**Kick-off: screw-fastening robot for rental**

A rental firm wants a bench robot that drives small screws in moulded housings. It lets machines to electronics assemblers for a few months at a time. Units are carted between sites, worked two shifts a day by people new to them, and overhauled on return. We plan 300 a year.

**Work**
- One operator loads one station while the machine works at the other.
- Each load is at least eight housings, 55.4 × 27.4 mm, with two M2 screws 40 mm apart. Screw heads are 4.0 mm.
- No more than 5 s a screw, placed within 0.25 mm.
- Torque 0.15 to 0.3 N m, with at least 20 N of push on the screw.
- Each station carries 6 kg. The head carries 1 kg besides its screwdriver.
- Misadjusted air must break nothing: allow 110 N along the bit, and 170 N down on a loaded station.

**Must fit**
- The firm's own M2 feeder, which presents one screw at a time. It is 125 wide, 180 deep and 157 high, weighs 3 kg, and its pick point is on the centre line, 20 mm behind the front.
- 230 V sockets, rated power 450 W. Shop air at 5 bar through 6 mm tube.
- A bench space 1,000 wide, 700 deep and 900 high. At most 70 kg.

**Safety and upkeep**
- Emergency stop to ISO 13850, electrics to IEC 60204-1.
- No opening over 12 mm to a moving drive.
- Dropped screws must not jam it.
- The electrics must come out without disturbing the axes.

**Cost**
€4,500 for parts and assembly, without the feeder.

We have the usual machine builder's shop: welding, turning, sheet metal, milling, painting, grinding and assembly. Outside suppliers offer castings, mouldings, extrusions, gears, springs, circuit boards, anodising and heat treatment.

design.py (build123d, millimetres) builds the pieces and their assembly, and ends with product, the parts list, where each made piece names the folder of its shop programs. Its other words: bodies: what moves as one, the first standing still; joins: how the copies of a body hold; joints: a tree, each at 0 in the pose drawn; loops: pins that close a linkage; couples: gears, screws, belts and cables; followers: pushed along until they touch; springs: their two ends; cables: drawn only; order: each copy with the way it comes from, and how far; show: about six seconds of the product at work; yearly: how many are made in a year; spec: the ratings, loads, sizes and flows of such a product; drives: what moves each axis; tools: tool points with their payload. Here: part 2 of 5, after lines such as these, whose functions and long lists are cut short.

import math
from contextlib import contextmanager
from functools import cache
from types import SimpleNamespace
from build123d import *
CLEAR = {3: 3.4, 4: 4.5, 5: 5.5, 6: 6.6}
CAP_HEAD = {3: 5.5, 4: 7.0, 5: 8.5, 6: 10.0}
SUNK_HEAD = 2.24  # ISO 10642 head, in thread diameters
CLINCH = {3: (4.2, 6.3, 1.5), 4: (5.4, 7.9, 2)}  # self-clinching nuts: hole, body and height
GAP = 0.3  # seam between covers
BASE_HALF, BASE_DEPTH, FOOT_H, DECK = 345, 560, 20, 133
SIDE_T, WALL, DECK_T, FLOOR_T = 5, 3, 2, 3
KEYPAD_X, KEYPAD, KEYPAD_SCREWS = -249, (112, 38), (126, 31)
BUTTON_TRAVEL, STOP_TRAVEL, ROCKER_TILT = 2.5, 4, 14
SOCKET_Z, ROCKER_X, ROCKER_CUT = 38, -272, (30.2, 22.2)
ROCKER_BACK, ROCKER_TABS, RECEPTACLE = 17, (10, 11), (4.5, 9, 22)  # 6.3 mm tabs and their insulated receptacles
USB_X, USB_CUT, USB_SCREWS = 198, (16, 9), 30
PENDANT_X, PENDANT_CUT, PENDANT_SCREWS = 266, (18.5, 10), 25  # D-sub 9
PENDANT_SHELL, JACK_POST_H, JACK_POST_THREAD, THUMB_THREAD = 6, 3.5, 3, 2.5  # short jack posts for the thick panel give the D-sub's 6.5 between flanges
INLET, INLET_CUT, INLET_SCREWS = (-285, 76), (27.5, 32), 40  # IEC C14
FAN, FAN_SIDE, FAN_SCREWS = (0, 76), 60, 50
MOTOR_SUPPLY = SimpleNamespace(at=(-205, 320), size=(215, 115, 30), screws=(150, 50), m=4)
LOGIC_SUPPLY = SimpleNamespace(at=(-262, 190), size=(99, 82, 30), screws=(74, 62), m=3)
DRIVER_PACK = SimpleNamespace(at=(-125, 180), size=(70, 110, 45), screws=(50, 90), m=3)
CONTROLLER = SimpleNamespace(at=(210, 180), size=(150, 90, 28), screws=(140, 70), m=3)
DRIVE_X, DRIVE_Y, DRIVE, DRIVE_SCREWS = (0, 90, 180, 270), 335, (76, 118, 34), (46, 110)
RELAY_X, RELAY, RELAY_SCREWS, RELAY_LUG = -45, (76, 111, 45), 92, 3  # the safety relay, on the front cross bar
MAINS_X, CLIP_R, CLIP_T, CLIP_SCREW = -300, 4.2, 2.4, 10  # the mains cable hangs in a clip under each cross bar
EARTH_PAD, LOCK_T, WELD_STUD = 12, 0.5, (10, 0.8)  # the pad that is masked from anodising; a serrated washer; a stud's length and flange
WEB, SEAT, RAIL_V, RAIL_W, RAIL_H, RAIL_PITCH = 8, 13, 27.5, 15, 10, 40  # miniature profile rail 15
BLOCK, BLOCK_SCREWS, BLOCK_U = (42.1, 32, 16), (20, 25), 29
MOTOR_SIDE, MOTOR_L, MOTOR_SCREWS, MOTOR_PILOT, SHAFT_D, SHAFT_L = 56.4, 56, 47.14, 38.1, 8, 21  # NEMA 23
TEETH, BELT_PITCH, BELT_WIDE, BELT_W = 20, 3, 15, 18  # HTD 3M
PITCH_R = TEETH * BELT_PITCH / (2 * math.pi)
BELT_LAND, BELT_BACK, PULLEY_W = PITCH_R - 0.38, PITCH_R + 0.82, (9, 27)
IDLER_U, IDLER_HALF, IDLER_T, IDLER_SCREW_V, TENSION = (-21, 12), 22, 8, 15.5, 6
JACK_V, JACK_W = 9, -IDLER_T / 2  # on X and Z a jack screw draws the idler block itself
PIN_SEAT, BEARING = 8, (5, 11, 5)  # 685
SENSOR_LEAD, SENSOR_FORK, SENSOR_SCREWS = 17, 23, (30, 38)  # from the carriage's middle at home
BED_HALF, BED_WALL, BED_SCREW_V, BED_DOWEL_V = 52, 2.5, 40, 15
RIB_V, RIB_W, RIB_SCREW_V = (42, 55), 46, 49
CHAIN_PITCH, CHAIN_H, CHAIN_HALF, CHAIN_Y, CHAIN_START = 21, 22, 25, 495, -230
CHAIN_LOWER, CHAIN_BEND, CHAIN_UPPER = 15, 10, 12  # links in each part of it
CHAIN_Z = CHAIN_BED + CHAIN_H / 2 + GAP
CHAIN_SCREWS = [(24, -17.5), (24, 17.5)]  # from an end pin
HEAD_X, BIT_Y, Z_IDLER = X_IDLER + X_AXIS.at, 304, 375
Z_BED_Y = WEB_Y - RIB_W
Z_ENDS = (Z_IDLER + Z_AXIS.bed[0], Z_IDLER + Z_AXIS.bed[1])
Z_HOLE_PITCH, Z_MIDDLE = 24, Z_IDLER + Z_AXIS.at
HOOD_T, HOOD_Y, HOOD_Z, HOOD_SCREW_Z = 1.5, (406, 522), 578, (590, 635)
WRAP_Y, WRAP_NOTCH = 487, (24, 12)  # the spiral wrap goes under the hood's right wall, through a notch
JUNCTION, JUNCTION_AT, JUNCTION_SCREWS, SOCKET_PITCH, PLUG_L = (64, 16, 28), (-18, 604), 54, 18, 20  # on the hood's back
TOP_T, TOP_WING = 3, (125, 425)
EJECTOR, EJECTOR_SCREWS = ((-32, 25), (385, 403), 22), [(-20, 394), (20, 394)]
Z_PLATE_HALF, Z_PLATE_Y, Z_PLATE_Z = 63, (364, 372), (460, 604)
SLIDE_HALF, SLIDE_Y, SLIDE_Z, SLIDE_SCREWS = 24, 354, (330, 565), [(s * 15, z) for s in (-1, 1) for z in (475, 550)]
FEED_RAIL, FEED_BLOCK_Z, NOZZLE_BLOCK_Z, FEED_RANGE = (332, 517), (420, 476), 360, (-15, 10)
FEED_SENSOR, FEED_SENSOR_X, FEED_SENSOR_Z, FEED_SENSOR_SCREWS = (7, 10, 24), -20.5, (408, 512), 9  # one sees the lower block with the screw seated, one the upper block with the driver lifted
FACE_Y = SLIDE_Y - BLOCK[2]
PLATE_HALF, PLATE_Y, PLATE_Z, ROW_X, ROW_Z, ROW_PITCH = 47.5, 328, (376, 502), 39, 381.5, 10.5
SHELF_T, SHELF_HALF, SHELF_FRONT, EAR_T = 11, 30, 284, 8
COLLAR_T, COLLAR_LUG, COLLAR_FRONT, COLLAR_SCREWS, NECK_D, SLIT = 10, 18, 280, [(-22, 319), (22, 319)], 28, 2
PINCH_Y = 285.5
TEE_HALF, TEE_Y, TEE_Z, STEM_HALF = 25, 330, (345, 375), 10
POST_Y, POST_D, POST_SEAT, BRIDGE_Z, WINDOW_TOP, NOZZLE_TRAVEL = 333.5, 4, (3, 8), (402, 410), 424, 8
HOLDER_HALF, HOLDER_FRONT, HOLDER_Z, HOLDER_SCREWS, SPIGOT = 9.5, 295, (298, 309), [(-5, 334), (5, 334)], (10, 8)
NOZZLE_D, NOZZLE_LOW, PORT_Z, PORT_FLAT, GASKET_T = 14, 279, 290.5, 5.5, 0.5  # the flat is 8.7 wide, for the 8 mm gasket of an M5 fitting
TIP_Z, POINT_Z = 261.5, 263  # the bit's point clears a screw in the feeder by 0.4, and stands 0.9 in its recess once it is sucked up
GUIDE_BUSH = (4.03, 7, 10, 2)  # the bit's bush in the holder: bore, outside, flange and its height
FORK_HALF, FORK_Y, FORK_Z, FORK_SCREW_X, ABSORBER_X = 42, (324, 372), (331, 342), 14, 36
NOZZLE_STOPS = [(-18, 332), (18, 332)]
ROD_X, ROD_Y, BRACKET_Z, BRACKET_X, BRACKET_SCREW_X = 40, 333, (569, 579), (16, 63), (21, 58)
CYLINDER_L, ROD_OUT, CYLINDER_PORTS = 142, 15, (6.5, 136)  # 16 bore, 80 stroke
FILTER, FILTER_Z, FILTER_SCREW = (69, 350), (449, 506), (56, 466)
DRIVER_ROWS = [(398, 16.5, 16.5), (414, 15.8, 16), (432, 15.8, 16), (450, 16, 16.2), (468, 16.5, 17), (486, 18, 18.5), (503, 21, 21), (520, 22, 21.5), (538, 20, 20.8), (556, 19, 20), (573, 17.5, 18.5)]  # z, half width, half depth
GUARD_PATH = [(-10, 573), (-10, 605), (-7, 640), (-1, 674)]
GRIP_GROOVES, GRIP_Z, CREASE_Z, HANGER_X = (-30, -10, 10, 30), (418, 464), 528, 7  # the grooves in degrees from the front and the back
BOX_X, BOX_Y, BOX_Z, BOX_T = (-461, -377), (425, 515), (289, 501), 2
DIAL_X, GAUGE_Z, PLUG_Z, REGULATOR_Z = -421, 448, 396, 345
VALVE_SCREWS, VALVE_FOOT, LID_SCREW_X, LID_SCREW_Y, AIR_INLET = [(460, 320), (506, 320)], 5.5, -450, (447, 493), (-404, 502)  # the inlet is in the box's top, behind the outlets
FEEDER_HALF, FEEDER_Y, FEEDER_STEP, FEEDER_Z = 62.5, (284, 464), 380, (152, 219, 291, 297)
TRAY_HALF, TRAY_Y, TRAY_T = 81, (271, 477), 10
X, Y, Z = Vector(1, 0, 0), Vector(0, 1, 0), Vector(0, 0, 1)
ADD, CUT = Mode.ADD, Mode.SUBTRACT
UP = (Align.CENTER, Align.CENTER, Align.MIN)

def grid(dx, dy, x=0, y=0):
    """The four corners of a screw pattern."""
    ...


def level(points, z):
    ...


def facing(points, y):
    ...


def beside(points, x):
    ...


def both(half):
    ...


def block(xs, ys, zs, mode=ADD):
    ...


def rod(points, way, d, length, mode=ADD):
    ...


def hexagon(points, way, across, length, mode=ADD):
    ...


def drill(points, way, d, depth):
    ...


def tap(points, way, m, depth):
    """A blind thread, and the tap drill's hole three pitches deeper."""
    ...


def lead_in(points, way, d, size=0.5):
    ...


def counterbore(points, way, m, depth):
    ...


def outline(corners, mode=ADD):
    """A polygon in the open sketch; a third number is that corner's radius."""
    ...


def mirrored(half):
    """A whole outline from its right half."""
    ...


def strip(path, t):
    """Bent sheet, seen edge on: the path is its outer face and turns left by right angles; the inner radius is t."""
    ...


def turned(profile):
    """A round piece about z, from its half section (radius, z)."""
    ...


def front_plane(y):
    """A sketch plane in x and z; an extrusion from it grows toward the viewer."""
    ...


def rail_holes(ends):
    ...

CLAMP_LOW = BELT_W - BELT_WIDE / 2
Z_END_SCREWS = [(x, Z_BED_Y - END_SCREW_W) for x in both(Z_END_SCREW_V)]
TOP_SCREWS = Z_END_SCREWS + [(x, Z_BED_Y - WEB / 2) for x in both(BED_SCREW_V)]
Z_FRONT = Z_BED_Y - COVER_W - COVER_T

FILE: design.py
CHAIN_END_X = CHAIN_START + CHAIN_PITCH * (CHAIN_LOWER - CHAIN_UPPER)
CHAIN_TOP_SCREWS = [(CHAIN_END_X - u - HEAD_X, CHAIN_Y + y) for u, y in CHAIN_SCREWS]


@cache
def make_top_plate():
    """Closes the Z module and its hood, and carries the drag chain's end; the ejector is screwed down through it."""
    half, (reach, wing) = BED_HALF + HOOD_T, TOP_WING
    with BuildPart() as plate:
        with BuildSketch():
            outline([(-half, Z_FRONT, 3), (half, Z_FRONT, 3), (half, wing, 3), (reach, wing, 3), (reach, HOOD_Y[1], 3), (-half, HOOD_Y[1], 3)])
        extrude(amount=TOP_T)
        drill(level(TOP_SCREWS + CHAIN_TOP_SCREWS, 0), Z, CLEAR[4], TOP_T)
        drill(level(EJECTOR_SCREWS, 0), Z, CLEAR[3], TOP_T)
    return plate.part


Z_JACK = (-JACK_V, Z_BED_Y - JACK_W)
JUNCTION_POINTS = [(JUNCTION_AT[0] + x, JUNCTION_AT[1]) for x in both(JUNCTION_SCREWS / 2)]


@cache
def make_bottom_cap():
    with BuildPart() as cap:
        with BuildSketch():
            outline(mirrored([(BED_HALF, Z_FRONT, 3), (BED_HALF, Z_BED_Y, 1), (IDLER_HALF, Z_BED_Y, 2), (IDLER_HALF, Z_BED_Y + 11, 3)]))
        extrude(amount=-TOP_T)
        drill(level([*Z_END_SCREWS, Z_JACK], 0), -Z, CLEAR[4], TOP_T)
    return cap.part


@cache
def make_motor_hood():
    half, (front, back), top = BED_HALF + HOOD_T, HOOD_Y, Z_ENDS[1]
    with BuildPart() as hood:
        with BuildSketch(Plane.XY.offset(HOOD_Z)):
            strip([(half, front), (half, back), (-half, back), (-half, front)], HOOD_T)
        extrude(amount=top - HOOD_Z)
        with BuildSketch(Plane.YZ):  # the way for the driver's cord and the air tubes
            with Locations((CHAIN_Y, top)):
                RectangleRounded(42, 48, 4)
        extrude(amount=half, both=True, mode=CUT)
        with BuildSketch(Plane.YZ):
            with Locations((WRAP_Y, HOOD_Z)):
                RectangleRounded(WRAP_NOTCH[0], 2 * WRAP_NOTCH[1], 4)
        extrude(amount=half, mode=CUT)
        drill([(-half, Z_BED_Y - WEB / 2, z) for z in HOOD_SCREW_Z], X, CLEAR[4], 2 * half)
        drill(facing(JUNCTION_POINTS, back), -Y, CLEAR[3], HOOD_T)
    return hood.part


Z_PLATE_SCREWS = [(x, Z_MIDDLE + k * Z_HOLE_PITCH) for x in both(RIB_SCREW_V) for k in range(-2, 3)]
BRACKET_SCREWS = [(x, sum(BRACKET_Z) / 2) for x in BRACKET_SCREW_X]
FORK_SCREWS = [(x, sum(FORK_Z) / 2) for x in both(FORK_SCREW_X)]
FEED_POINTS = [p for z in FEED_BLOCK_Z for p in grid(*BLOCK_SCREWS[::-1], 0, z)]
NOZZLE_POINTS = grid(*BLOCK_SCREWS[::-1], 0, NOZZLE_BLOCK_Z)
FEED_SENSOR_POINTS = [(FEED_SENSOR_X, z + dz) for z in FEED_SENSOR_Z for dz in both(FEED_SENSOR_SCREWS / 2)]


@cache
def make_z_plate():
    front, back = Z_PLATE_Y
    with BuildPart() as plate:
        with BuildSketch(front_plane(back)):
            outline(mirrored([(Z_PLATE_HALF, z, 2) for z in Z_PLATE_Z]))
        extrude(amount=back - front)
        counterbore(facing(Z_PLATE_SCREWS, front), Y, 5, back - front)
        for points, m in ((SLIDE_SCREWS, 5), (BRACKET_SCREWS, 4), ([FILTER_SCREW], 3)):
            drill(facing(points, front), Y, m, back - front)
    return plate.part


@cache
def make_slide_base():
    thick = Z_PLATE_Y[0] - SLIDE_Y
    with BuildPart() as base:
        with BuildSketch(front_plane(Z_PLATE_Y[0])):
            outline(mirrored([(SLIDE_HALF, z, 2) for z in SLIDE_Z]))
        extrude(amount=thick)
        counterbore(facing(SLIDE_SCREWS, SLIDE_Y), Y, 5, thick)
        drill([(0, SLIDE_Y, z) for z in rail_holes(FEED_RAIL)], Y, 3, thick)
        drill(facing(FORK_SCREWS, SLIDE_Y), Y, 5, thick)
        drill(facing(FEED_SENSOR_POINTS, SLIDE_Y), Y, 3, thick)
    return base.part


@cache
def make_driver_plate():
    (low, top), thick = PLATE_Z, FACE_Y - PLATE_Y
    notch = TEE_Z[1] + NOZZLE_TRAVEL + 2
    with BuildPart() as plate:
        with BuildSketch(front_plane(FACE_Y)):
            outline(mirrored([(6, BRIDGE_Z[0], 2.2), (6, notch), (TEE_HALF + 2, notch, 2.2), (TEE_HALF + 2, low), (PLATE_HALF, low, 1), (PLATE_HALF, top, 3)]))
            outline(mirrored([(6, BRIDGE_Z[1], 2.2), (6, WINDOW_TOP, 2.2)]), CUT)  # room for the spring post's clip
        extrude(amount=thick)
        drill([(x, PLATE_Y, ROW_Z + k * ROW_PITCH) for x in both(ROW_X) for k in range(11)], Y, 4, thick)
        counterbore(facing(FEED_POINTS, PLATE_Y), Y, 3, thick)
        drill([(0, POST_Y, BRIDGE_Z[0])], Z, POST_D + 0.2, BRIDGE_Z[1] - BRIDGE_Z[0])
        tap([(ROD_X, ROD_Y, top)], -Z, 5, 8)
    return plate.part


SHELF_Z = (PLATE_Z[0], PLATE_Z[0] + SHELF_T)
COLLAR_Z = (SHELF_Z[1], SHELF_Z[1] + COLLAR_T)


@cache
def make_driver_shelf():
    ear = PLATE_Y - EAR_T
    with BuildPart() as shelf:
        with BuildSketch(Plane.XY.offset(SHELF_Z[0])):
            outline(mirrored([(SHELF_HALF, SHELF_FRONT, 2), (SHELF_HALF, ear, 4.5), (PLATE_HALF, ear, 1), (PLATE_HALF, PLATE_Y)]))
        extrude(amount=SHELF_T)
        drill([(0, BIT_Y, SHELF_Z[0])], Z, NECK_D + 0.2, SHELF_T)
        drill(level(COLLAR_SCREWS, SHELF_Z[0]), Z, 4, SHELF_T)
        drill([(x, ear, ROW_Z) for x in both(ROW_X)], Y, CLEAR[4], EAR_T)
    return shelf.part


def collar_blank():
    """The clamp before it is slit."""
    with BuildPart() as clamp:
        with BuildSketch(Plane.XY.offset(COLLAR_Z[0])):
            outline(mirrored([(COLLAR_LUG, COLLAR_FRONT, 2), (COLLAR_LUG, BIT_Y + 4, 4.5), (SHELF_HALF, BIT_Y + 4, 2), (SHELF_HALF, PLATE_Y - 1, 2)]))
        extrude(amount=COLLAR_T)
        drill([(0, BIT_Y, COLLAR_Z[0])], Z, NECK_D, COLLAR_T)
        lead_in([(0, BIT_Y, COLLAR_Z[1])], -Z, NECK_D)
        counterbore(level(COLLAR_SCREWS, COLLAR_Z[1]), -Z, 4, COLLAR_T)
        drill([(COLLAR_LUG, PINCH_Y, sum(COLLAR_Z) / 2)], -X, 4, 2 * COLLAR_LUG)
        drill([(COLLAR_LUG, PINCH_Y, sum(COLLAR_Z) / 2)], -X, CLEAR[4], COLLAR_LUG)
    return clamp.part


@cache
def make_driver_clamp():
    with BuildPart() as clamp:
        add(collar_blank())
        block(both(SLIT / 2), (COLLAR_FRONT, BIT_Y), COLLAR_Z, CUT)
    return clamp.part


@cache
def make_nozzle_slide():
    thick = FACE_Y - TEE_Y
    with BuildPart() as slide:
        with BuildSketch(front_plane(FACE_Y)):
            outline(mirrored([(STEM_HALF, HOLDER_Z[1]), (STEM_HALF, TEE_Z[0], 3.2), (TEE_HALF, TEE_Z[0], 1), (TEE_HALF, TEE_Z[1], 1)]))
        extrude(amount=thick)
        counterbore(facing(NOZZLE_POINTS, TEE_Y), Y, 3, thick)
        tap(level(HOLDER_SCREWS, HOLDER_Z[1]), Z, 3, 7)
        drill([(0, POST_Y, TEE_Z[1])], -Z, POST_SEAT[0], POST_SEAT[1] + 2)
        lead_in([(0, POST_Y, TEE_Z[1])], -Z, POST_SEAT[0], 0.2)
    return slide.part


def post_profile():
    press, low, r, clip = POST_SEAT[0] / 2 + 0.015, -POST_SEAT[1], POST_D / 2, BRIDGE_Z[1] - TEE_Z[1]
    return [(0, low), (press - 0.4, low), (press, low + 0.4), (press, 0), (r, 0), (r, clip - 0.05), (1.6, clip - 0.05), (1.6, clip + 0.6), (r, clip + 0.6), (r, clip + 1.7), (r - 0.3, clip + 2), (0, clip + 2)]


@cache
def make_spring_post():
    return turned(post_profile())


SPRING = SimpleNamespace(wire=0.6, outer=6, coils=16, free=36, fitted=BRIDGE_Z[0] - TEE_Z[1])


@cache
def make_nozzle_spring():
    with BuildPart() as spring:
        Cylinder(SPRING.outer / 2, SPRING.fitted, align=UP)
        drill([(0, 0, 0)], Z, SPRING.outer - 2 * SPRING.wire, SPRING.fitted)
    return spring.part


SET_SCREW_Z = HOLDER_Z[0] + SPIGOT[1] / 2


@cache
def make_nozzle_holder():
    low, top = HOLDER_Z
    with BuildPart() as holder:
        with BuildSketch(Plane.XY.offset(low)):
            outline(mirrored([(HOLDER_HALF, HOLDER_FRONT, 2), (HOLDER_HALF, FACE_Y)]))
        extrude(amount=top - low)
        drill([(0, BIT_Y, low)], Z, GUIDE_BUSH[1], top - low)
        drill([(0, BIT_Y, low)], Z, *SPIGOT)
        lead_in([(0, BIT_Y, low)], Z, SPIGOT[0])
        drill(level(HOLDER_SCREWS, low), Z, CLEAR[3], top - low)
        drill([(-HOLDER_HALF, BIT_Y, SET_SCREW_Z)], X, 3, HOLDER_HALF)
    return holder.part


SEAL_SEAT, CHAMBER_D = (6.6, 1.9), 5  # for an O-ring 4 x 1.5
TIP_THREAD, PORT_THREAD = 7.5, 5.1  # lengths of the tip's M6 and the port's M5


def nozzle_body_profile():
    """Its outside, with z = 0 at the shoulder."""
    spigot, r, low = SPIGOT[0] / 2 - 0.015, NOZZLE_D / 2, NOZZLE_LOW - HOLDER_Z[0]
    return [(0, low), (r - 1, low), (r, low + 1), (r, 0), (spigot, 0), (spigot, SPIGOT[1] - 0.5), (spigot - 0.5, SPIGOT[1]), (0, SPIGOT[1])]


@cache
def make_nozzle_body():
    low = NOZZLE_LOW - HOLDER_Z[0]
    with BuildPart() as body:
        add(turned(nozzle_body_profile()))
        drill([(0, 0, low)], Z, CHAMBER_D, SPIGOT[1] - low)
        drill([(0, 0, low)], Z, 6, TIP_THREAD + 1)
        drill([(0, 0, SPIGOT[1])], -Z, *SEAL_SEAT)
        block((PORT_FLAT, NOZZLE_D), both(NOZZLE_D), (low, 0), CUT)
        drill([(PORT_FLAT, 0, PORT_Z - HOLDER_Z[0])], -X, 5, PORT_THREAD)
    return body.part


TIP_BORE, TIP_SOCKET, TIP_LEAD = 3.2, (4.2, 2), 0.4  # the socket takes the 4.0 head of an ISO 7045 M2 screw
TIP_FLATS, TIP_COLLAR = 7, 1.5  # for a spanner, under a round collar


def nozzle_tip_profile():
    """Its outside, with z = 0 at the shoulder."""
    low = TIP_Z - NOZZLE_LOW
    return [(0, low), (2.8, low), (3, low + 0.2), (3, -8), (4, -7), (4, 0), (2.4, 0), (2.4, 1.5), (3, 1.5), (3, TIP_THREAD - 0.6), (2.4, TIP_THREAD), (0, TIP_THREAD)]


@cache
def make_nozzle_tip():
    with BuildPart() as tip:
        add(turned(nozzle_tip_profile()))
        drill([(0, 0, TIP_THREAD)], -Z, TIP_BORE, TIP_THREAD + NOZZLE_LOW - TIP_Z)
        drill([(0, 0, TIP_Z - NOZZLE_LOW)], Z, *TIP_SOCKET)
        lead_in([(0, 0, TIP_Z - NOZZLE_LOW)], Z, TIP_SOCKET[0], TIP_LEAD)
        for s in (-1, 1):
            block(both(TIP_FLATS), (s * TIP_FLATS / 2, s * TIP_FLATS), (TIP_Z - NOZZLE_LOW, -TIP_COLLAR), CUT)
    return tip.part


@cache
def make_stop_fork():
    front, back = FORK_Y
    with BuildPart() as fork:
        with BuildSketch(Plane.XY.offset(FORK_Z[0])):
            outline(mirrored([(FORK_HALF, back, 3), (FORK_HALF, front, 2), (STEM_HALF + 3.5, front, 1), (STEM_HALF + 3.5, FACE_Y - 1, 1), (SLIDE_HALF + 4, FACE_Y - 1, 3.2), (SLIDE_HALF + 4, Z_PLATE_Y[0], 3.2)]))
        extrude(amount=FORK_Z[1] - FORK_Z[0])
        drill([(x, ROD_Y, FORK_Z[0]) for x in both(ABSORBER_X)], Z, 8.2, FORK_Z[1] - FORK_Z[0])
        drill(level(NOZZLE_STOPS, FORK_Z[0]), Z, 4, FORK_Z[1] - FORK_Z[0])
        drill(facing(FORK_SCREWS, back), -Y, CLEAR[5], back - Z_PLATE_Y[0])
    return fork.part


@cache
def make_cylinder_bracket():
    (left, right), back, arm = BRACKET_X, Z_PLATE_Y[0], 12
    with BuildPart() as bracket:
        with BuildSketch(Plane.XY.offset(BRACKET_Z[0])):
            outline([(left, back), (left, back - EAR_T), (ROD_X - arm, back - EAR_T, 2.2), (ROD_X - arm, ROD_Y - arm, 3), (ROD_X + arm, ROD_Y - arm, 3), (ROD_X + arm, back - EAR_T, 2.2), (right, back - EAR_T), (right, back)])
        extrude(amount=BRACKET_Z[1] - BRACKET_Z[0])
        drill([(ROD_X, ROD_Y, BRACKET_Z[0])], Z, 16.2, BRACKET_Z[1] - BRACKET_Z[0])  # for the cylinder's M16 nose
        lead_in([(ROD_X, ROD_Y, BRACKET_Z[1])], -Z, 16.2)
        drill(facing(BRACKET_SCREWS, back), -Y, CLEAR[4], EAR_T)
    return bracket.part


# ================================================================ Bought: fasteners and bearings

def shank(m, top, length):
    return [(m / 2, top), (m / 2, 0.1 * m - length), (0.4 * m, -length), (0, -length)]


@cache
def make_cap_screw(m, length):  # ISO 4762
    r = CAP_HEAD[m] / 2
    with BuildPart() as screw:
        add(turned([(0, m), (0.9 * r, m), (r, 0.9 * m), (r, 0), *shank(m, 0, length)]))
        hexagon([(0, 0, m)], -Z, 0.8 * m, 0.55 * m, CUT)
    return screw.part


@cache
def make_button_screw(m, length):  # ISO 7380
    r, high = 0.95 * m, 0.55 * m
    with BuildPart() as screw:
        add(turned([(0, high), (0.42 * r, high), (0.91 * r, 0.4 * high), (r, 0.15 * high), (r, 0), *shank(m, 0, length)]))
        hexagon([(0, 0, high)], -Z, 0.62 * m, 0.35 * m, CUT)
    return screw.part


@cache
def make_sunk_screw(m, length):  # ISO 10642
    r = SUNK_HEAD * m / 2
    with BuildPart() as screw:
        add(turned([(0, 0), (r, 0), *shank(m, m / 2 - r, length)]))
        hexagon([(0, 0, 0)], -Z, 0.62 * m, 0.4 * m, CUT)
    return screw.part


@cache
def make_set_screw(m, length):  # ISO 4026
    with BuildPart() as screw:
        add(turned([(0, 0), *shank(m, 0, length)]))
        hexagon([(0, 0, 0)], -Z, m / 2, 0.4 * length, CUT)
    return screw.part


@cache
def make_nut(m, across, high):
    with BuildPart() as nut:
        hexagon([(0, 0, 0)], Z, across, high)
        drill([(0, 0, 0)], Z, m, high)
    return nut.part


@cache
def make_ring(bore, outside, high):
    return turned([(bore / 2, 0), (outside / 2, 0), (outside / 2, high), (bore / 2, high)])


@cache
def make_e_clip(groove, outside, thick):  # DIN 6799
    with BuildPart() as clip:
        add(make_ring(groove, outside, thick))
        block((0, outside), both(0.42 * groove), (0, thick), CUT)
    return clip.part


@cache
def make_dowel(d, length):  # ISO 2338
    return turned([(0, 0), (0.4 * d, 0), (d / 2, 0.1 * d), (d / 2, length - 0.1 * d), (0.4 * d, length), (0, length)])


@cache
def make_o_ring():
    with BuildPart() as ring:
        Torus(2.75, 0.75)
    return ring.part


@cache
def make_clinch_nut(m):
    hole, body, high = CLINCH[m]
    return turned([(m / 2, -0.9), (hole / 2, -0.9), (hole / 2, 0), (body / 2, 0), (body / 2, high), (m / 2, high)])


@cache
def make_clinch_stud():
    return turned([(0, 0), (2, 0), (2, 11.5), (1.55, 12), (0, 12)])


@cache
def make_weld_stud():  # ISO 13918 PT
    length, flange = WELD_STUD
    return turned([(0, 0), (2.75, 0), (2.75, flange), (2, flange), (2, length - 0.4), (1.6, length), (0, length)])


@cache
def make_cable_clip():
    """It hangs under a face at z = 0, and its cable runs along y."""
    with BuildPart() as clip:
        rod([(0, -5, -CLIP_R)], Y, 2 * CLIP_R, 10)
        block((0, CLIP_SCREW + 5), both(5), (-CLIP_T, 0))
        drill([(0, -5, -CLIP_R)], Y, 6, 10)
        drill([(CLIP_SCREW, 0, 0)], -Z, 4.3, CLIP_T)
    return clip.part


@cache
def make_spacer(length):
    with BuildPart() as spacer:
        hexagon([(0, 0, 0)], Z, 7, length)
        rod([(0, 0, 0)], -Z, 4, 8)
        drill([(0, 0, length)], -Z, 4, 12)
    return spacer.part


TAG_T, TAG_MOUTH = 0.8, (17, 0, 2.3)


@cache
def make_earth_tag():
    with BuildPart() as tag:
        add(make_ring(4.3, 8, TAG_T))
        block((3, 8), both(1.8), (0, TAG_T))
        rod([TAG_MOUTH], -X, 4.4, 10)
        drill([TAG_MOUTH], -X, 2.6, 5)
    return tag.part


@cache
def make_rubber_foot(d, high, m, stud):
    return turned([(0, stud), (m / 2, stud), (m / 2, 0), (d / 2, 0), (0.46 * d, -high, d / 12), (0, -high)])


# ================================================================ Bought: the axes' drives and guides

def rail_section(play):
    w, waist, h = RAIL_W / 2 + play, 6.3 + play, RAIL_H + play
    with BuildSketch() as section:
        outline(mirrored([(w, 0), (w, 4.5), (waist, 5.8), (waist, 6.8), (w, 8), (w, h)]))
    return section.sketch


@cache
def make_rail(length):
    with BuildPart() as rail:
        extrude(Plane.YZ * rail_section(0), amount=length / 2, both=True)
        points = [(u, 0, RAIL_H) for u in rail_holes(both(length / 2))]
        drill(points, -Z, 3.5, RAIL_H)
        drill(points, -Z, 6, 4.5)
    return rail.part


@cache
def make_rail_block():
    length, width, top = BLOCK
    with BuildPart() as runner:
        block(both(13.35), both(width / 2), (4, top))
        block(both(length / 2), both(width / 2 - 0.5), (4, top - 0.6))  # end caps with wipers
        extrude(Plane.YZ * rail_section(0.15), amount=length / 2, both=True, mode=CUT)
        drill(level(grid(*BLOCK_SCREWS), top), -Z, 3, 4)
    return runner.part


MOTOR_PLUG = (-MOTOR_SIDE / 2 - 6, 0, 8 - MOTOR_L)


@cache
def make_motor():
    half, notch = MOTOR_SIDE / 2, MOTOR_SCREWS / 2 - 4.8
    with BuildPart() as motor:
        with BuildSketch():
            RectangleRounded(MOTOR_SIDE, MOTOR_SIDE, 4)
        extrude(amount=-MOTOR_L)
        for x, y in grid(2, 2):  # room for the screws' heads
            block((x * notch, x * half), (y * notch, y * half), (-MOTOR_L, -5), CUT)
        add(turned([(0, 0), (MOTOR_PILOT / 2, 0), (MOTOR_PILOT / 2, 1.2), (MOTOR_PILOT / 2 - 0.4, 1.6), (0, 1.6)]))
        block((MOTOR_PLUG[0], -half), both(8), (MOTOR_PLUG[2] - 5, MOTOR_PLUG[2] + 5))
        drill(level(grid(MOTOR_SCREWS, MOTOR_SCREWS), 0), -Z, 5.1, 5)
        drill([(0, 0, 1.6)], -Z, SHAFT_D + 0.1, MOTOR_L - 2)
        drill([(0, 0, -9.9)], -Z, 36.4, 32.2)  # the rotor's room
    return motor.part


@cache
def make_motor_rotor():
    with BuildPart() as rotor:
        rod([(0, 0, SHAFT_L)], -Z, SHAFT_D, SHAFT_L + 50)
        rod([(0, 0, -10)], -Z, 36, 32)
        block((SHAFT_D / 2 - 0.5, SHAFT_D), both(SHAFT_D), (2.5, SHAFT_L), CUT)
    return rotor.part


@cache
def make_brake():
    return turned([(0, -MOTOR_L), (24, -MOTOR_L), (24, -MOTOR_L - 34, 2), (0, -MOTOR_L - 34)])


def toothed_wheel():
    low, top = PULLEY_W
    with BuildPart() as wheel:
        with BuildSketch(Plane.XY.offset(low + 1)):
            Circle(BELT_LAND)
            with PolarLocations(BELT_LAND - 0.25, TEETH):
                Circle(1, mode=CUT)
        extrude(amount=top - low - 2)
        rod([(0, 0, low), (0, 0, top - 1)], Z, 22, 1)
    return wheel.part


HUB_SCREW_W = 5.5


@cache
def make_drive_pulley():
    with BuildPart() as pulley:
        add(toothed_wheel())
        rod([(0, 0, PULLEY_W[0])], -Z, 16, 7)
        drill([(0, 0, 0)], Z, SHAFT_D, PULLEY_W[1])
        drill([(0, 0, HUB_SCREW_W)], X, 4, 8)
    return pulley.part


@cache
def make_idler_pulley():
    with BuildPart() as pulley:
        add(toothed_wheel())
        drill([(0, 0, 0)], Z, 9.5, PULLEY_W[1])
        drill([(0, 0, PULLEY_W[0]), (0, 0, PULLEY_W[1] - BEARING[2])], Z, BEARING[1] - 0.01, BEARING[2])
    return pulley.part


@cache
def make_belt(span):
    half_loop = span + math.pi * PITCH_R

    def point(s, r):
        """At s along the pitch line from the idler, r from the line of centres."""
        if s >= half_loop:
            u, v = point(s - half_loop, r)
            return span - u, -v
        turn = max(s - span, 0) / PITCH_R
        return min(s, span) + r * math.sin(turn), r * math.cos(turn)

    tooth = [(-0.8, BELT_LAND + 0.04), (-0.3, BELT_LAND - 1.1), (0.3, BELT_LAND - 1.1), (0.8, BELT_LAND + 0.04)]
    teeth = [point((k * BELT_PITCH + s) % (2 * half_loop), r) for k in range(round(2 * half_loop / BELT_PITCH)) for s, r in tooth]
    with BuildPart() as belt:
        with BuildSketch(Plane.XY.offset(CLAMP_LOW)):
            with Locations((span / 2, 0)):
                SlotCenterToCenter(span, 2 * BELT_BACK)
            Polygon(*teeth[::-1], align=None, mode=CUT)
        extrude(amount=BELT_WIDE)
    return belt.part


@cache
def make_home_sensor():
    """A slotted light barrier; its origin is the carriage's middle at home."""
    with BuildPart() as sensor:
        block((-SENSOR_SCREWS[1] - 4, 3 - SENSOR_LEAD), both(4.5), (WEB, WEB + 2))
        block((-SENSOR_FORK - 3, -SENSOR_FORK + 3), both(6.5), (WEB, WEB + 13))
        block((-SENSOR_FORK - 3, 0), both(2.5), (WEB + 2, WEB + 13), CUT)
        drill([(-u, 0, WEB) for u in SENSOR_SCREWS], Z, 3.2, 2)
        rod([(-SENSOR_LEAD, 0, WEB)], -Z, 5, WEB + 2)  # its lead's sleeve lines the hole in the web
        drill([(-SENSOR_LEAD, 0, WEB)], -Z, 2.6, WEB + 2)
    return sensor.part


@cache
def make_feed_sensor():
    """It lies on a face at y = 0, and senses toward +x, 3 from its lower end."""
    wide, thick, length = FEED_SENSOR
    with BuildPart() as sensor:
        block(both(wide / 2), (-thick, 0), both(length / 2))
        drill([(0, 0, z) for z in both(FEED_SENSOR_SCREWS / 2)], -Y, CLEAR[3], thick)
    return sensor.part


JUNCTION_SOCKETS = {s: [(k * SOCKET_PITCH, JUNCTION[1] / 2, s * JUNCTION[2] / 2) for k in (-1, 0, 1)] for s in (-1, 1)}


@cache
def make_head_junction():
    """It lies on a face at y = 0, with three keyed sockets above and three below."""
    length, thick, high = JUNCTION
    with BuildPart() as box:
        block(both(length / 2), (0, thick), both(high / 2))
        fillet(box.edges().filter_by(Axis.Y), 3)
        for s, sockets in JUNCTION_SOCKETS.items():
            drill(sockets, -s * Z, 8, 7)
        drill([(x, 0, 0) for x in both(JUNCTION_SCREWS / 2)], Y, 3, 8)
    return box.part


@cache
def make_head_plug():
    return turned([(0, -7), (4, -7), (4, 0), (5.5, 0), (5.5, 7), (4.5, 7), (4.5, 14), (3.2, PLUG_L), (0, PLUG_L)])


def chain_cheeks(eye, pin):
    """The drag chain's side plates: outer ones with an eye at 0, inner ones with a pin at one pitch."""
    r, p = CHAIN_H / 2, CHAIN_PITCH
    with BuildSketch() as outer:
        outline([(0, -r), (p - 4, -r), (p - 7.5, r), (0, r)])
        Circle(r)
        with Locations((p, 0)):
            Circle(r + 0.3, mode=CUT)
        Circle(2.55, mode=CUT)
    with BuildSketch() as inner:
        outline([(9, -r + 1), (13, -r + 1), (p, -r + 2.5), (p, r - 2.5), (13, r - 1), (9, r - 1)])
        with Locations((p, 0)):
            Circle(r - 2.5)
    for s in (-1, 1):
        if eye:
            extrude(front_plane(s * (CHAIN_HALF - 1.25)) * outer.sketch, amount=1.25, both=True)
        if pin:
            extrude(front_plane(s * (CHAIN_HALF - 3.8)) * inner.sketch, amount=1.2, both=True)
            rod([(p, s * (CHAIN_HALF - 3), 0)], s * Y, 5, 3)


@cache
def make_chain_link():
    with BuildPart() as link:
        chain_cheeks(True, True)
        for s in (-1, 1):  # cross bars
            block((8, 13), both(CHAIN_HALF), (s * (CHAIN_H / 2 - 2.2), s * CHAIN_H / 2))
    return link.part


@cache
def make_chain_fixed_end():
    """Its origin lies one pitch before its pin."""
    low = -CHAIN_H / 2 - GAP
    with BuildPart() as end:
        chain_cheeks(False, True)
        block((-9, 12), both(CHAIN_HALF - 2.6), (low, low + 2.5))
        for s in (-1, 1):
            block((3, 12), (s * (CHAIN_HALF - 5), s * (CHAIN_HALF - 2.6)), (low, CHAIN_H / 2 - 1))
        drill([(CHAIN_PITCH - u, y, low) for u, y in CHAIN_SCREWS], Z, CLEAR[4], 2.5)
    return end.part


CHAIN_RISE = CHAIN_PITCH / math.sin(math.radians(90 / CHAIN_BEND))
CHAIN_HANG = Z_ENDS[1] - CHAIN_Z - CHAIN_RISE
CHAIN_PAD, NUT_H = 0.5 - CHAIN_H / 2, 3.2  # the moving end's inner face, and its pockets for M4 nuts


@cache
def make_chain_moving_end():
    with BuildPart() as end:
        chain_cheeks(True, False)
        block((4, 31), both(CHAIN_HALF), (-CHAIN_HANG, CHAIN_PAD))
        drill([(u, y, -CHAIN_HANG) for u, y in CHAIN_SCREWS], Z, CLEAR[4], CHAIN_HANG + CHAIN_PAD)
        hexagon(level(CHAIN_SCREWS, CHAIN_PAD), -Z, 7.1, NUT_H, CUT)
    return end.part

# ================================================================ Bought: driver and air parts

@cache
def make_driver_case():
    with BuildPart() as case:
        for z, wide, deep in DRIVER_ROWS:
            with BuildSketch(Plane.XY.offset(z)):
                Ellipse(wide, deep, rotation=0)
        loft()
        with BuildSketch(Plane.XZ):  # the reversing switch
            outline([(-15, 519), (-25, 527, 3), (-27, 541, 4), (-15, 562)])
        extrude(amount=6, both=True)
        with BuildSketch(front_plane(-13)):  # vents
            with Locations((0, 548.5)):
                with GridLocations(13, 3.2, 2, 5):
                    Rectangle(10, 1.7)
        extrude(amount=10, mode=CUT)
        drill([(-12, -13, 521), (12, -13, 521), (6, -12, 567)], -Y, 5.5, 12)  # the shell's screws
        drill([(s * x, -11, z) for s in (-1, 1) for x, z in ((9.5, 410), (6.5, 405))], -Y, 3, 8)
        drill([Vector(0, s * 16.6, GRIP_Z[0]).rotate(Axis.Z, angle) for s in (-1, 1) for angle in GRIP_GROOVES], Z, 2.2, GRIP_Z[1] - GRIP_Z[0])
        with BuildSketch(Plane.XY.offset(CREASE_Z)):  # the crease between grip and motor housing
            Rectangle(34, 50)
            Ellipse(20.7, 20.7, mode=CUT)
        extrude(amount=0.8, mode=CUT)
        with BuildSketch(Plane.XZ):  # the eye for a hanger
            with Locations((HANGER_X, DRIVER_ROWS[-1][0] + 0.5)):
                Circle(3.5)
                Circle(1.5, mode=CUT)
        extrude(amount=2, both=True)
    return case.part


@cache
def make_driver_lever():
    with BuildPart() as lever:
        with BuildSketch(Plane.XZ):
            outline([(14, 473), (26, 473, 2), (25.5, 520, 20), (21, 538), (14, 538)])
        extrude(amount=7, both=True)
        add(make_driver_case(), mode=CUT)
    return lever.part


@cache
def make_driver_neck():
    return turned([(4.05, 373), (NECK_D / 2 - 0.5, 373), (NECK_D / 2, 373.5), (NECK_D / 2, DRIVER_ROWS[0][0]), (0, DRIVER_ROWS[0][0]), (0, 392.1), (6.1, 392.1), (6.1, 383.9), (4.05, 383.9)])


@cache
def make_torque_nut():
    with BuildPart() as nut:
        add(turned([(5.5, 360), (10, 360), (12, 362), (12, 373), (5.5, 373)]))
        with Locations((0, 0, 363)):
            with PolarLocations(12.3, 12):
                Cylinder(1, 9, align=UP, mode=CUT)
    return nut.part


BIT_TOP, BIT_GROOVE = 373, 359


@cache
def make_driver_spindle():
    """With the chuck: a half-moon drive and a ball latch."""
    with BuildPart() as spindle:
        add(turned([(2.02, 353), (4, 353), (5, 354.5), (5, 366), (4, 366), (4, 384), (6, 384), (6, 392), (0, 392), (0, BIT_TOP), (2.02, BIT_TOP)]))
        block((0.02, 2.5), both(2.5), (BIT_TOP - 4, BIT_TOP))
        with Locations((-2.6, 0, BIT_GROOVE)):
            Sphere(1)
    return spindle.part


@cache
def make_bit():
    tip = POINT_Z
    with BuildPart() as bit:
        add(turned([(0, tip), (0.3, tip), (1, tip + 1.5), (1, 295), (2, 297), (2, BIT_GROOVE - 1.2), (1.55, BIT_GROOVE - 0.5), (1.55, BIT_GROOVE + 0.5), (2, BIT_GROOVE + 1.2), (2, BIT_TOP), (0, BIT_TOP)]))
        block((0, 2), both(2), (BIT_TOP - 4.2, BIT_TOP), CUT)
        for x, y in grid(2, 2):  # cross point
            block((0.3 * x, 2 * x), (0.3 * y, 2 * y), (tip, tip + 3), CUT)
    return bit.part


@cache
def make_guide_bush():
    """Its flange lies on z = 0."""
    bore, outside, flange, high = GUIDE_BUSH
    low = HOLDER_Z[0] + SPIGOT[1] - HOLDER_Z[1]
    return turned([(bore / 2, low), (outside / 2, low), (outside / 2, 0), (flange / 2, 0), (flange / 2, high), (bore / 2 + 0.3, high), (bore / 2, high - 0.3)])


@cache
def make_cord_guard():
    """The cord's six-pin plug, with its ring nut and its sleeve."""
    with BuildPart() as guard:
        for (x, z), r in zip(GUARD_PATH, (7, 6.3, 6, 5.5)):
            with BuildSketch(Plane.XY.offset(z)):
                with Locations((x, 0)):
                    Circle(r)
        loft()
        rod([(GUARD_PATH[0][0], 0, GUARD_PATH[0][1])], Z, 18, 7)
    return guard.part


@cache
def make_cylinder():
    """The shoulder behind the nose lies on z = 0, the rod points down and the ports to +x."""
    top = CYLINDER_L
    with BuildPart() as body:
        add(turned([(3.05, -17), (7, -17), (8, -16), (8, 0), (10, 0), (10, 12), (8.65, 12), (8.65, top - 12), (10, top - 12), (10, top), (8, top), (8, top + 4), (0, top + 4), (0, 122), (8, 122), (8, 12), (3.05, 12)]))
        with BuildSketch(Plane.XZ):  # rear eye
            outline(mirrored([(8, top + 2), (8, top + 16, 3)]))
            with Locations((0, top + 9)):
                Circle(3, mode=CUT)
        extrude(amount=6, both=True)
        drill([(10, 0, z) for z in CYLINDER_PORTS], -X, 5, 5)
    return body.part


ROD_END = -38 - ROD_OUT


@cache
def make_cylinder_rod():
    piston = 92 - ROD_OUT
    return turned([(0, ROD_END), (2.5, ROD_END), (3, ROD_END + 0.5), (3, piston), (7.95, piston), (7.95, piston + 29.9), (0, piston + 29.9)])


JOINT_H = 33


@cache
def make_floating_joint():
    with BuildPart() as joint:
        add(turned([(0, -7), (2.5, -7), (2.5, 0), (3, 0), (3, 8), (7.5, 9), (7.5, 22), (5, 24), (0, 24)]))
        hexagon([(0, 0, 0)], Z, 7, 4)
        hexagon([(0, 0, 24)], Z, 10, JOINT_H - 24)
        drill([(0, 0, JOINT_H)], -Z, 6, 11)
    return joint.part


ELBOW_H, ELBOW_REACH = 10, 16


@cache
def make_elbow():
    """It seats on z = 0 with its M5 stud below; the tube goes in from +x."""
    with BuildPart() as elbow:
        rod([(0, 0, 0)], -Z, 5, 3.5)
        hexagon([(0, 0, 0)], Z, 8, 3)
        rod([(0, 0, 3)], Z, 9.6, 13)
        rod([(0, 0, ELBOW_H)], X, 11, ELBOW_REACH)
        drill([(0, 0, -3.5)], Z, 2.5, ELBOW_H + 4.5)
        drill([(0, 0, ELBOW_H)], X, 2.5, ELBOW_REACH)
        drill([(ELBOW_REACH, 0, ELBOW_H)], -X, 6.1, 9)
    return elbow.part


STEM_L = 4


@cache
def make_nozzle_elbow():
    """A long elbow."""
    with BuildPart() as elbow:
        add(make_elbow())
        hexagon([(0, 0, -STEM_L)], Z, 8, STEM_L)
        rod([(0, 0, -STEM_L)], -Z, 5, 3.5)
        drill([(0, 0, 0)], -Z, 2.5, STEM_L + 3.5)
    return elbow.part


@cache
def make_throttle():
    with BuildPart() as throttle:
        add(make_elbow())
        collar_seat((ELBOW_REACH, 0, ELBOW_H), -X)
        drill([(0, 0, 16)], -Z, 3, 4)
    return throttle.part


def collar_seat(mouth, way):
    drill([mouth], way, 7.8, 4)
    drill([Vector(mouth) + way * 2.5], way, 8.8, 1.5)


@cache
def make_collar():
    """The release collar of a push-in fitting; its barb is captive in the fitting's mouth."""
    return turned([(3.05, -4), (4.35, -4), (4.35, -2.5), (3.85, -2.5), (3.85, 1.5), (5.6, 1.5), (5.6, 3), (3.05, 3)])


@cache
def make_throttle_knob():
    with BuildPart() as knob:
        hexagon([(0, 0, 16)], Z, 7, 3)
        rod([(0, 0, 12.5)], Z, 3, 11.5)
        rod([(0, 0, 24)], Z, 6, 4)
    return knob.part


ABSORBER_Z, ABSORBER_STROKE = (318, 359), 8


@cache
def make_absorber():
    low, top = ABSORBER_Z
    return turned([(0, low), (2.5, low), (2.5, low + 3), (4, low + 3), (4, top), (1.55, top), (1.55, top - 6), (3, top - 6), (3, top - 19), (0, top - 19)])


@cache
def make_absorber_plunger():
    top, cap = ABSORBER_Z[1], PLATE_Z[0] - 2
    return turned([(0, top - 10), (2.95, top - 10), (2.95, top - 6), (1.5, top - 6), (1.5, top + ABSORBER_STROKE), (3.6, top + ABSORBER_STROKE), (3.6, cap, 1), (0, cap)])


@cache
def make_vacuum_filter():
    (x, y), (low, top), back = FILTER, FILTER_Z, Z_PLATE_Y[0]
    with BuildPart() as body:
        with Locations((x, y, 0)):
            add(turned([(3.05, low), (5, low), (5, low + 4), (9, low + 8), (9, low + 14), (8, low + 14), (8, top - 18), (9.5, top - 18), (9.5, top - 6), (6, top - 3), (6, top), (3.05, top)]))
        with Locations((x, y, top - 13)):  # the cap's ribs
            with PolarLocations(9.5, 12):
                Box(1.2, 1.2, 6, align=UP)
        for z in (FILTER_SCREW[1] - 7, FILTER_SCREW[1] + 19):  # the holder's two bands
            rod([(x, y, z)], Z, 20.4, 3.5)
        block((FILTER_SCREW[0] - 4, x + 2), (back - 3, back), (FILTER_SCREW[1] - 4, FILTER_SCREW[1] + 22))  # its holder
        block((x - 3, x + 2), (y + 6, back), (FILTER_SCREW[1] - 2, FILTER_SCREW[1] + 20))
        drill(facing([FILTER_SCREW], back), -Y, CLEAR[3], 3)
    return body.part


EJECTOR_PORT_X, EJECTOR_PORT_Z = -9, 13


@cache
def make_ejector():
    xs, ys, high = EJECTOR
    with BuildPart() as body:
        block(xs, ys, (0, high))
        fillet(body.edges().filter_by(Axis.Z), 2)
        for point, way in (((EJECTOR_PORT_X, ys[0], EJECTOR_PORT_Z), -Y), ((xs[0], sum(ys) / 2, EJECTOR_PORT_Z), -X)):
            rod([point], way, 11, 3)
            drill([Vector(point) + way * 3], -way, 6.1, 7)
            collar_seat(Vector(point) + way * 3, -way)
        rod([(xs[1], sum(ys) / 2, EJECTOR_PORT_Z)], X, 12, 10)  # silencer
        drill(level(EJECTOR_SCREWS, 0), Z, CLEAR[3], high)
    return body.part


@cache
def make_union():
    """A bulkhead union: it seats on z = 0."""
    with BuildPart() as union:
        hexagon([(0, 0, 0)], Z, 14, 4)
        rod([(0, 0, 4)], Z, 11, 5)
        rod([(0, 0, 0)], -Z, 12, 14)
        drill([(0, 0, 9)], -Z, 6.1, 23)
        collar_seat((0, 0, 9), -Z)
    return union.part


@cache
def make_gauge():
    return turned([(0, -20), (20, -20), (20, 0), (23, 0), (23, 2.5, 1.5), (19, 5), (17, 5), (17, 0), (0, 0)])


@cache
def make_gauge_dial():
    with BuildPart() as dial:
        Cylinder(17, 1, align=UP)
        with Locations((0, 0, 1)):
            with PolarLocations(14, 11, -45, 270, endpoint=True):
                Box(3.5, 0.6, 0.6, mode=CUT)
        drill([(0, 0, 0)], Z, 2, 1)
    return dial.part


@cache
def make_gauge_needle():
    with BuildPart() as needle:
        with BuildSketch(Plane.XY.offset(1)):
            Polygon((-15, -0.3), (8, -1.2), (8, 1.2), (-15, 0.3), align=None, rotation=42)
            Circle(2)
        extrude(amount=1.5)
        rod([(0, 0, 0)], Z, 2, 1)
    return needle.part


@cache
def make_regulator():
    """Its body lies behind the panel, whose front is z = 0."""
    with BuildPart() as regulator:
        block(both(20), both(20), (-30, -BOX_T))
        add(turned([(0, -BOX_T), (15, -BOX_T), (15, 9), (13.5, 9), (13.5, 20), (12, 32, 2), (0, 32)]))
        with Locations((0, 0, 14)):
            with PolarLocations(14, 12):
                Cylinder(1.3, 18, align=UP, mode=CUT)
        rod([(-13, 10, -30), (-13, -12, -30)], -Z, 11, 6)  # outlet and inlet
    return regulator.part


@cache
def make_hole_plug():
    return turned([(0, 2), (7, 1.5, 1), (7, 0), (4.95, 0), (4.95, -BOX_T), (5.4, -BOX_T), (4.6, -BOX_T - 3), (3.8, -BOX_T - 3), (3.8, 0), (0, 0)])


VALVE_X, VALVE_FACE, VALVE_OUTLETS, VALVE_Z = -398, -405, (464, 482, 500), (315, 385)


@cache
def make_valve_block():
    wall = BOX_X[1] - BOX_T
    with BuildPart() as manifold:
        block((wall - VALVE_FOOT, wall), (456, 510), VALVE_Z)
        block((VALVE_FACE, wall - VALVE_FOOT), (458, 508), (VALVE_Z[0] + 10, VALVE_Z[1] - 10))
        for y in (472, 494):  # coils
            block((VALVE_FACE, wall - 7), (y - 8, y + 8), (VALVE_Z[0] - 16, VALVE_Z[0] + 10))
        rod([(VALVE_X, y, VALVE_Z[1] - 10) for y in VALVE_OUTLETS], Z, 11, 14)
        rod([(VALVE_FACE, 485, REGULATOR_Z + 10)], -X, 11, 7)
        drill(beside(VALVE_SCREWS, wall), -X, CLEAR[3], VALVE_FOOT)
    return manifold.part


THRUST_AT, AIR_SWITCH_AT = (464, 362), (501, 365)


@cache
def make_thrust_regulator():
    y, z = THRUST_AT
    with BuildPart() as regulator:
        block((VALVE_FACE - 12, VALVE_FACE), (y - 6, y + 6), (z - 26, z + 12))
        hexagon([(VALVE_FACE - 12, y, z + 4)], -X, 8, 3)
        rod([(VALVE_FACE - 12, y, z + 4)], -X, 5, 10)  # its locked setting screw
    return regulator.part


@cache
def make_pressure_switch():
    y, z = AIR_SWITCH_AT
    with BuildPart() as case:
        block((VALVE_FACE - 11, VALVE_FACE), (y - 6, y + 6), (z - 20, z + 6))
    return case.part


# ================================================================ Bought: panel parts; the panel's front is z = 0

@cache
def make_keypad():
    with BuildPart() as keypad:
        block(both(KEYPAD_SCREWS[0] / 2 + 4), both(KEYPAD[1] / 2 + 1.5), (-WALL - 10, -WALL))
        with BuildSketch(Plane.XY.offset(-WALL)):
            RectangleRounded(*KEYPAD, 3)
        extrude(amount=WALL + 0.6)
        with BuildSketch(Plane.XY.offset(0.6)):  # the fields of the display and of the jog keys
            for x, wide in ((-33, 40), (22, 62)):
                with Locations((x, 0)):
                    RectangleRounded(wide, 33, 3)
        extrude(amount=-0.4, mode=CUT)
        drill(level(grid(*KEYPAD_SCREWS), -WALL), -Z, 3, 6)
    return keypad.part


@cache
def make_pad(wide, high, thick):
    """A key or a display window."""
    with BuildPart() as pad:
        with BuildSketch():
            RectangleRounded(wide, high, min(high / 4, 2))
        extrude(amount=thick)
    return pad.part


@cache
def make_lens(d):
    """A round key, or the window of a pilot light."""
    return turned([(0, 0), (d / 2, 0), (d / 2, 0.6, 0.4), (0, 0.6)])


@cache
def make_push_button():
    return turned([(0, -30), (8, -30), (8, -16), (9.5, -16), (9.5, 0), (11.5, 0), (11.5, 0.8), (9.5, 2), (7.5, 2), (7.5, -1), (8.3, -1), (8.3, -2 - BUTTON_TRAVEL), (0, -2 - BUTTON_TRAVEL)])


@cache
def make_button_cap():
    return turned([(0, -2), (8.2, -2), (8.2, -1), (7.4, -1), (7.4, 2.3, 0.5), (0, 2.3)])


@cache
def make_stop_body():
    with BuildPart() as body:
        add(turned([(0, -10), (8, -10), (8, 0), (10, 0), (10, 5), (6.1, 5), (6.1, 2), (7, 2), (7, -STOP_TRAVEL), (0, -STOP_TRAVEL)]))
        block(both(5.5), both(5.5), (-30, -10))
    return body.part


@cache
def make_stop_head():
    return turned([(0, 0), (6.9, 0), (6.9, 2), (6, 2), (6, 5 + STOP_TRAVEL), (12, 5 + STOP_TRAVEL), (15.5, 12), (15.5, 19, 2), (8, 21, 10), (0, 21)])


@cache
def make_rocker_housing():
    with BuildPart() as housing:
        block(both(16.5), both(12.5), (0, 2.2))
        with BuildSketch():
            RectangleRounded(ROCKER_CUT[0] - 0.2, ROCKER_CUT[1] - 0.2, 1.6)
        extrude(amount=-ROCKER_BACK)
        with BuildSketch(Plane.XZ):  # latches
            outline(mirrored([(ROCKER_CUT[0] / 2 + 0.5, -WALL), (ROCKER_CUT[0] / 2 - 0.2, -12)]))
        extrude(amount=4, both=True)
        for s in (-1, 1):
            block((s * 13.2, s * 14.2), both(11), (-15, -0.5), CUT)
        block(both(12), both(9), (-5, 2.2), CUT)
        drill([(0, -10.5, 0)], Y, 2.1, 21)
        for x, y in grid(*ROCKER_TABS):
            block((x - 0.4, x + 0.4), (y - 3.15, y + 3.15), (-ROCKER_BACK - 9, -ROCKER_BACK))
    return housing.part


@cache
def make_receptacle():
    thick, wide, length = RECEPTACLE
    with BuildPart() as sleeve:
        with BuildSketch():
            RectangleRounded(thick, wide, 1.5)
        extrude(amount=-length)
        block(both(0.4), both(3.15), (-9.5, 0), CUT)
    return sleeve.part


@cache
def make_rocker():
    with BuildPart() as rocker:
        with BuildSketch(Plane.XZ):
            outline([(-11.2, 3, 0.8), (0, 3.8, 20), (9.8, 6.4, 0.8), (11.6, 0), (10, -1.5), (-10, -4), (-11.4, -1)])
        extrude(amount=8.9, both=True)
        rod([(0, -10.4, 0)], Y, 2, 20.8)
    return rocker.part


def socket(cut, screws, mouth, shell=WALL):
    """A data socket that is screwed behind the panel."""
    with BuildPart() as body:
        block(both(screws / 2 + 4), both(6), (-WALL - 6, -WALL))
        block(both(9), both(5.5), (-WALL - 20, -WALL - 6))
        with BuildSketch(Plane.XY.offset(-WALL)):
            RectangleRounded(cut[0] - 0.6, cut[1] - 0.6, 1.5)
        extrude(amount=shell)
        block(both(mouth[0] / 2), both(mouth[1] / 2), (shell - WALL - 6, shell - WALL), CUT)
        drill([(x, 0, -WALL) for x in both(screws / 2)], -Z, 3, 6)
    return body.part


@cache
def make_usb_socket():
    with BuildPart() as usb:
        add(socket(USB_CUT, USB_SCREWS, (12.5, 5.2)))
        block(both(5.5), (0.2, 2), (-6, -0.5))
    return usb.part


@cache
def make_pendant_socket():
    return socket(PENDANT_CUT, PENDANT_SCREWS, (16.4, 7.9), PENDANT_SHELL)


@cache
def make_jack_post():
    with BuildPart() as post:
        hexagon([(0, 0, 0)], Z, 4.8, JACK_POST_H)
        rod([(0, 0, 0)], -Z, 3, 8)
        drill([(0, 0, JACK_POST_H)], -Z, 2.5, JACK_POST_THREAD)
    return post.part


@cache
def make_pendant_plug():
    posts = both(PENDANT_SCREWS / 2)
    with BuildPart() as plug:
        with BuildSketch(Plane.XZ):
            outline(mirrored([(16.5, 0), (16.5, 12, 2), (9, 16, 2), (7, 33, 3)]))
        extrude(amount=7.5, both=True)
        fillet(plug.faces().filter_by(Axis.Y).edges(), 1.5)
        block(both(8.15), both(3.9), (-PENDANT_SHELL, 0))
        rod([(x, 0, 12) for x in posts], Z, 6, 24)  # thumb screws
        rod([(x, 0, 0) for x in posts], -Z, 2.5, THUMB_THREAD)
        with Locations((0, 0, 33)):
            Cone(5.5, 4, 14, align=UP)
    return plug.part


@cache
def make_mains_inlet():
    with BuildPart() as inlet:
        with BuildSketch():
            RectangleRounded(31, 36, 3)
            SlotOverall(50, 12)
        extrude(amount=3)
        with BuildSketch():
            RectangleRounded(INLET_CUT[0] - 0.4, INLET_CUT[1] - 0.4, 2)
        extrude(amount=-40)
        block(both(12), (-3, 13), (-14, 3), CUT)
        block(both(11), (-14, -6.5), (2, 3), CUT)  # fuse drawer
        for x, y in ((-7, 3), (7, 3), (0, 7)):
            block((x - 1, x + 1), (y - 2, y + 2), (-14, -2))
        drill([(x, 0, 0) for x in both(INLET_SCREWS / 2)], Z, CLEAR[3], 3)
    return inlet.part


@cache
def make_fan():
    with BuildPart() as fan:
        with BuildSketch():
            RectangleRounded(FAN_SIDE, FAN_SIDE, 4)
            Circle(28.5, mode=CUT)
            Circle(15.5)
            with PolarLocations(22, 7):
                Rectangle(16, 1.5, rotation=25)
        extrude(amount=-25)
        drill(level(grid(FAN_SCREWS, FAN_SCREWS), 0), -Z, 4, 25)
    return fan.part


# ================================================================ Bought: electrics

def supply(unit):
    length, width, high = unit.size
    with BuildPart() as case:
        Box(*unit.size, align=UP)
        block((length / 2 - 17, length / 2), both(width / 2), (18, high), CUT)  # terminal step
        with Locations((-10, 0, high)):
            with GridLocations(8, 1, int(length / 12), 1):
                Box(3, 0.6 * width, 2, mode=CUT)
        drill(level(grid(*unit.screws), 0), Z, unit.m, 6.5)
    return case.part


@cache
def make_motor_supply():
    return supply(MOTOR_SUPPLY)


@cache
def make_logic_supply():
    return supply(LOGIC_SUPPLY)


@cache
def make_driver_pack():
    return supply(DRIVER_PACK)


def flanged_case(size, screws, long_way):
    """A case on a plate that stands out at both ends for its screws."""
    length, width, high = size
    cut = (24, 0) if long_way == "x" else (0, 24)
    with BuildPart() as case:
        Box(length, width, 3, align=UP)
        Box(length - cut[0], width - cut[1], high, align=UP)
        with Locations((0, 0, high)):
            with GridLocations(7, 1, int(length / 12), 1):
                Box(3, 0.5 * width, 4, mode=CUT)
        drill(level(grid(*screws), 0), Z, CLEAR[3], 3)
    return case.part


@cache
def make_stepper_drive():
    return flanged_case(DRIVE, DRIVE_SCREWS, "y")


@cache
def make_controller():
    return flanged_case(CONTROLLER.size, CONTROLLER.screws, "x")


@cache
def make_safety_relay():
    """It stands on two lugs, on a face at y = 0; its terminals lie in steps on both sides of its front."""
    wide, deep, high = RELAY
    with BuildPart() as relay:
        with BuildSketch():
            outline(mirrored([(wide / 2, 0), (wide / 2, deep - 12), (wide / 2 - 14, deep - 12), (wide / 2 - 14, deep, 2)]))
        extrude(amount=high / 2, both=True)
        block(both(RELAY_SCREWS / 2 + 6), (0, RELAY_LUG), both(7))
        drill([(x, 0, 0) for x in both(RELAY_SCREWS / 2)], Y, CLEAR[4], RELAY_LUG)
        drill([(x, deep - 12, 7 * k - 17.5) for x in both(wide / 2 - 7) for k in range(6)], -Y, 4.5, 3)
    return relay.part


@cache
def make_terminal_plug(poles):
    """A plug-in terminal strip on a face at y = 0; its wires come from -y."""
    with BuildPart() as plug:
        block(both(poles * 2.5 + 0.5), (-10, 0), (10, 24))
        drill([(5 * (k - (poles - 1) / 2), -5, 24) for k in range(poles)], -Z, 3.5, 3)
    return plug.part


@cache
def make_grommet():
    return turned([(3.5, -1.5), (7, -1.5), (7, 0), (6, 0), (6, DECK_T), (7, DECK_T), (7, DECK_T + 1.5), (3.5, DECK_T + 1.5)])


@cache
def make_bush(bore, d, wall, head):
    """A rubber bush whose barb catches behind the wall."""
    r = d / 2
    return turned([(bore / 2, -wall - 2), (r, -wall - 2), (r + 0.8, -wall), (r, -wall), (r, 0), (r + 3, 0), (r + 3, head, 0.6 * head), (bore / 2, head)])


# ================================================================ Bought: feeder and work

def feeder_side():
    (front, back), (low, step, brow, top) = FEEDER_Y, FEEDER_Z
    return [(front, low), (back, low), (back, top - 2), (FEEDER_STEP + 12, top - 2), (FEEDER_STEP, brow), (FEEDER_STEP, step), (front, step)]


@cache
def make_feeder():
    (front, back), (low, step, brow, top), half = FEEDER_Y, FEEDER_Z, FEEDER_HALF - 3
    with BuildPart() as case:
        with BuildSketch(Plane.YZ):
            outline(feeder_side())
        extrude(amount=half, both=True)
        block(both(half - 3), (FEEDER_STEP + 14, back - 4), (low + 30, top), CUT)  # hopper
        block((-7, 15), (FEEDER_STEP, FEEDER_STEP + 14), (step, step + 17), CUT)  # gate
        block(both(5), (front, front + 26), (step - 18, step), CUT)
        cover_screws = [(x, front, 168) for x in (-28, 0, 28)]
        rod(cover_screws, -Y, 7, 1.5)
        hexagon(cover_screws, -Y, 2.5, 1.5, CUT)
        for x, z in ((19, 238), (30, 241), (22, 226)):  # the brush's and passing plate's screws
            rod([(x, FEEDER_STEP, z)], -Y, 6, 4)
            hexagon([(x, FEEDER_STEP - 4, z)], Y, 2.5, 2, CUT)
    return case.part


@cache
def make_feeder_foot():
    return turned([(0, 0), (6.5, 0), (7, FEEDER_Z[0] - DECK - TRAY_T), (0, FEEDER_Z[0] - DECK - TRAY_T)])


@cache
def make_feeder_cheek():
    with BuildPart() as cheek:
        with BuildSketch(Plane.YZ):
            outline(feeder_side())
        extrude(amount=3)
    return cheek.part


@cache
def make_feeder_lid():
    (_, back), (_, _, brow, top) = FEEDER_Y, FEEDER_Z
    with BuildPart() as lid:
        with BuildSketch(Plane.YZ):
            outline([(FEEDER_STEP, brow), (FEEDER_STEP + 12, top - 2), (back, top - 2), (back, top), (FEEDER_STEP + 11, top), (FEEDER_STEP, brow + 2)])
        extrude(amount=FEEDER_HALF, both=True)
        block((40, 56), (back - 30, back - 10), (top, top + 3))  # its switch
    return lid.part


@cache
def make_feeder_track():
    """The rail from the hopper, the round escapement, and the guide on the front."""
    front, step = FEEDER_Y[0], FEEDER_Z[1]
    with BuildPart() as track:
        block(both(21), (front - 2, front + 55), (step, step + 3))
        rod([(0, BIT_Y + 12, step + 3)], Z, 28, 2)
        block(both(4), (front + 46, FEEDER_Y[1] - 20), (step, step + 5))
        block(both(1.1), (front + 46, FEEDER_Y[1] - 20), (step + 1, step + 5), CUT)
        block((-6, 13), (FEEDER_STEP - 14, FEEDER_STEP + 4), (step + 5, step + 8))  # holding plate
        block(both(15.5), (front - 2, front), (step - 29, step))
        block(both(5), (front - 2, front), (step - 17, step - 3), CUT)
        drill([(0, BIT_Y, step + 5)], -Z, 2.2, 5)
        rod([(x, front - 2, step - z) for x in both(10) for z in (11, 24)], -Y, 4.5, 1.5)
    return track.part


WORK_HOLE_X = 20
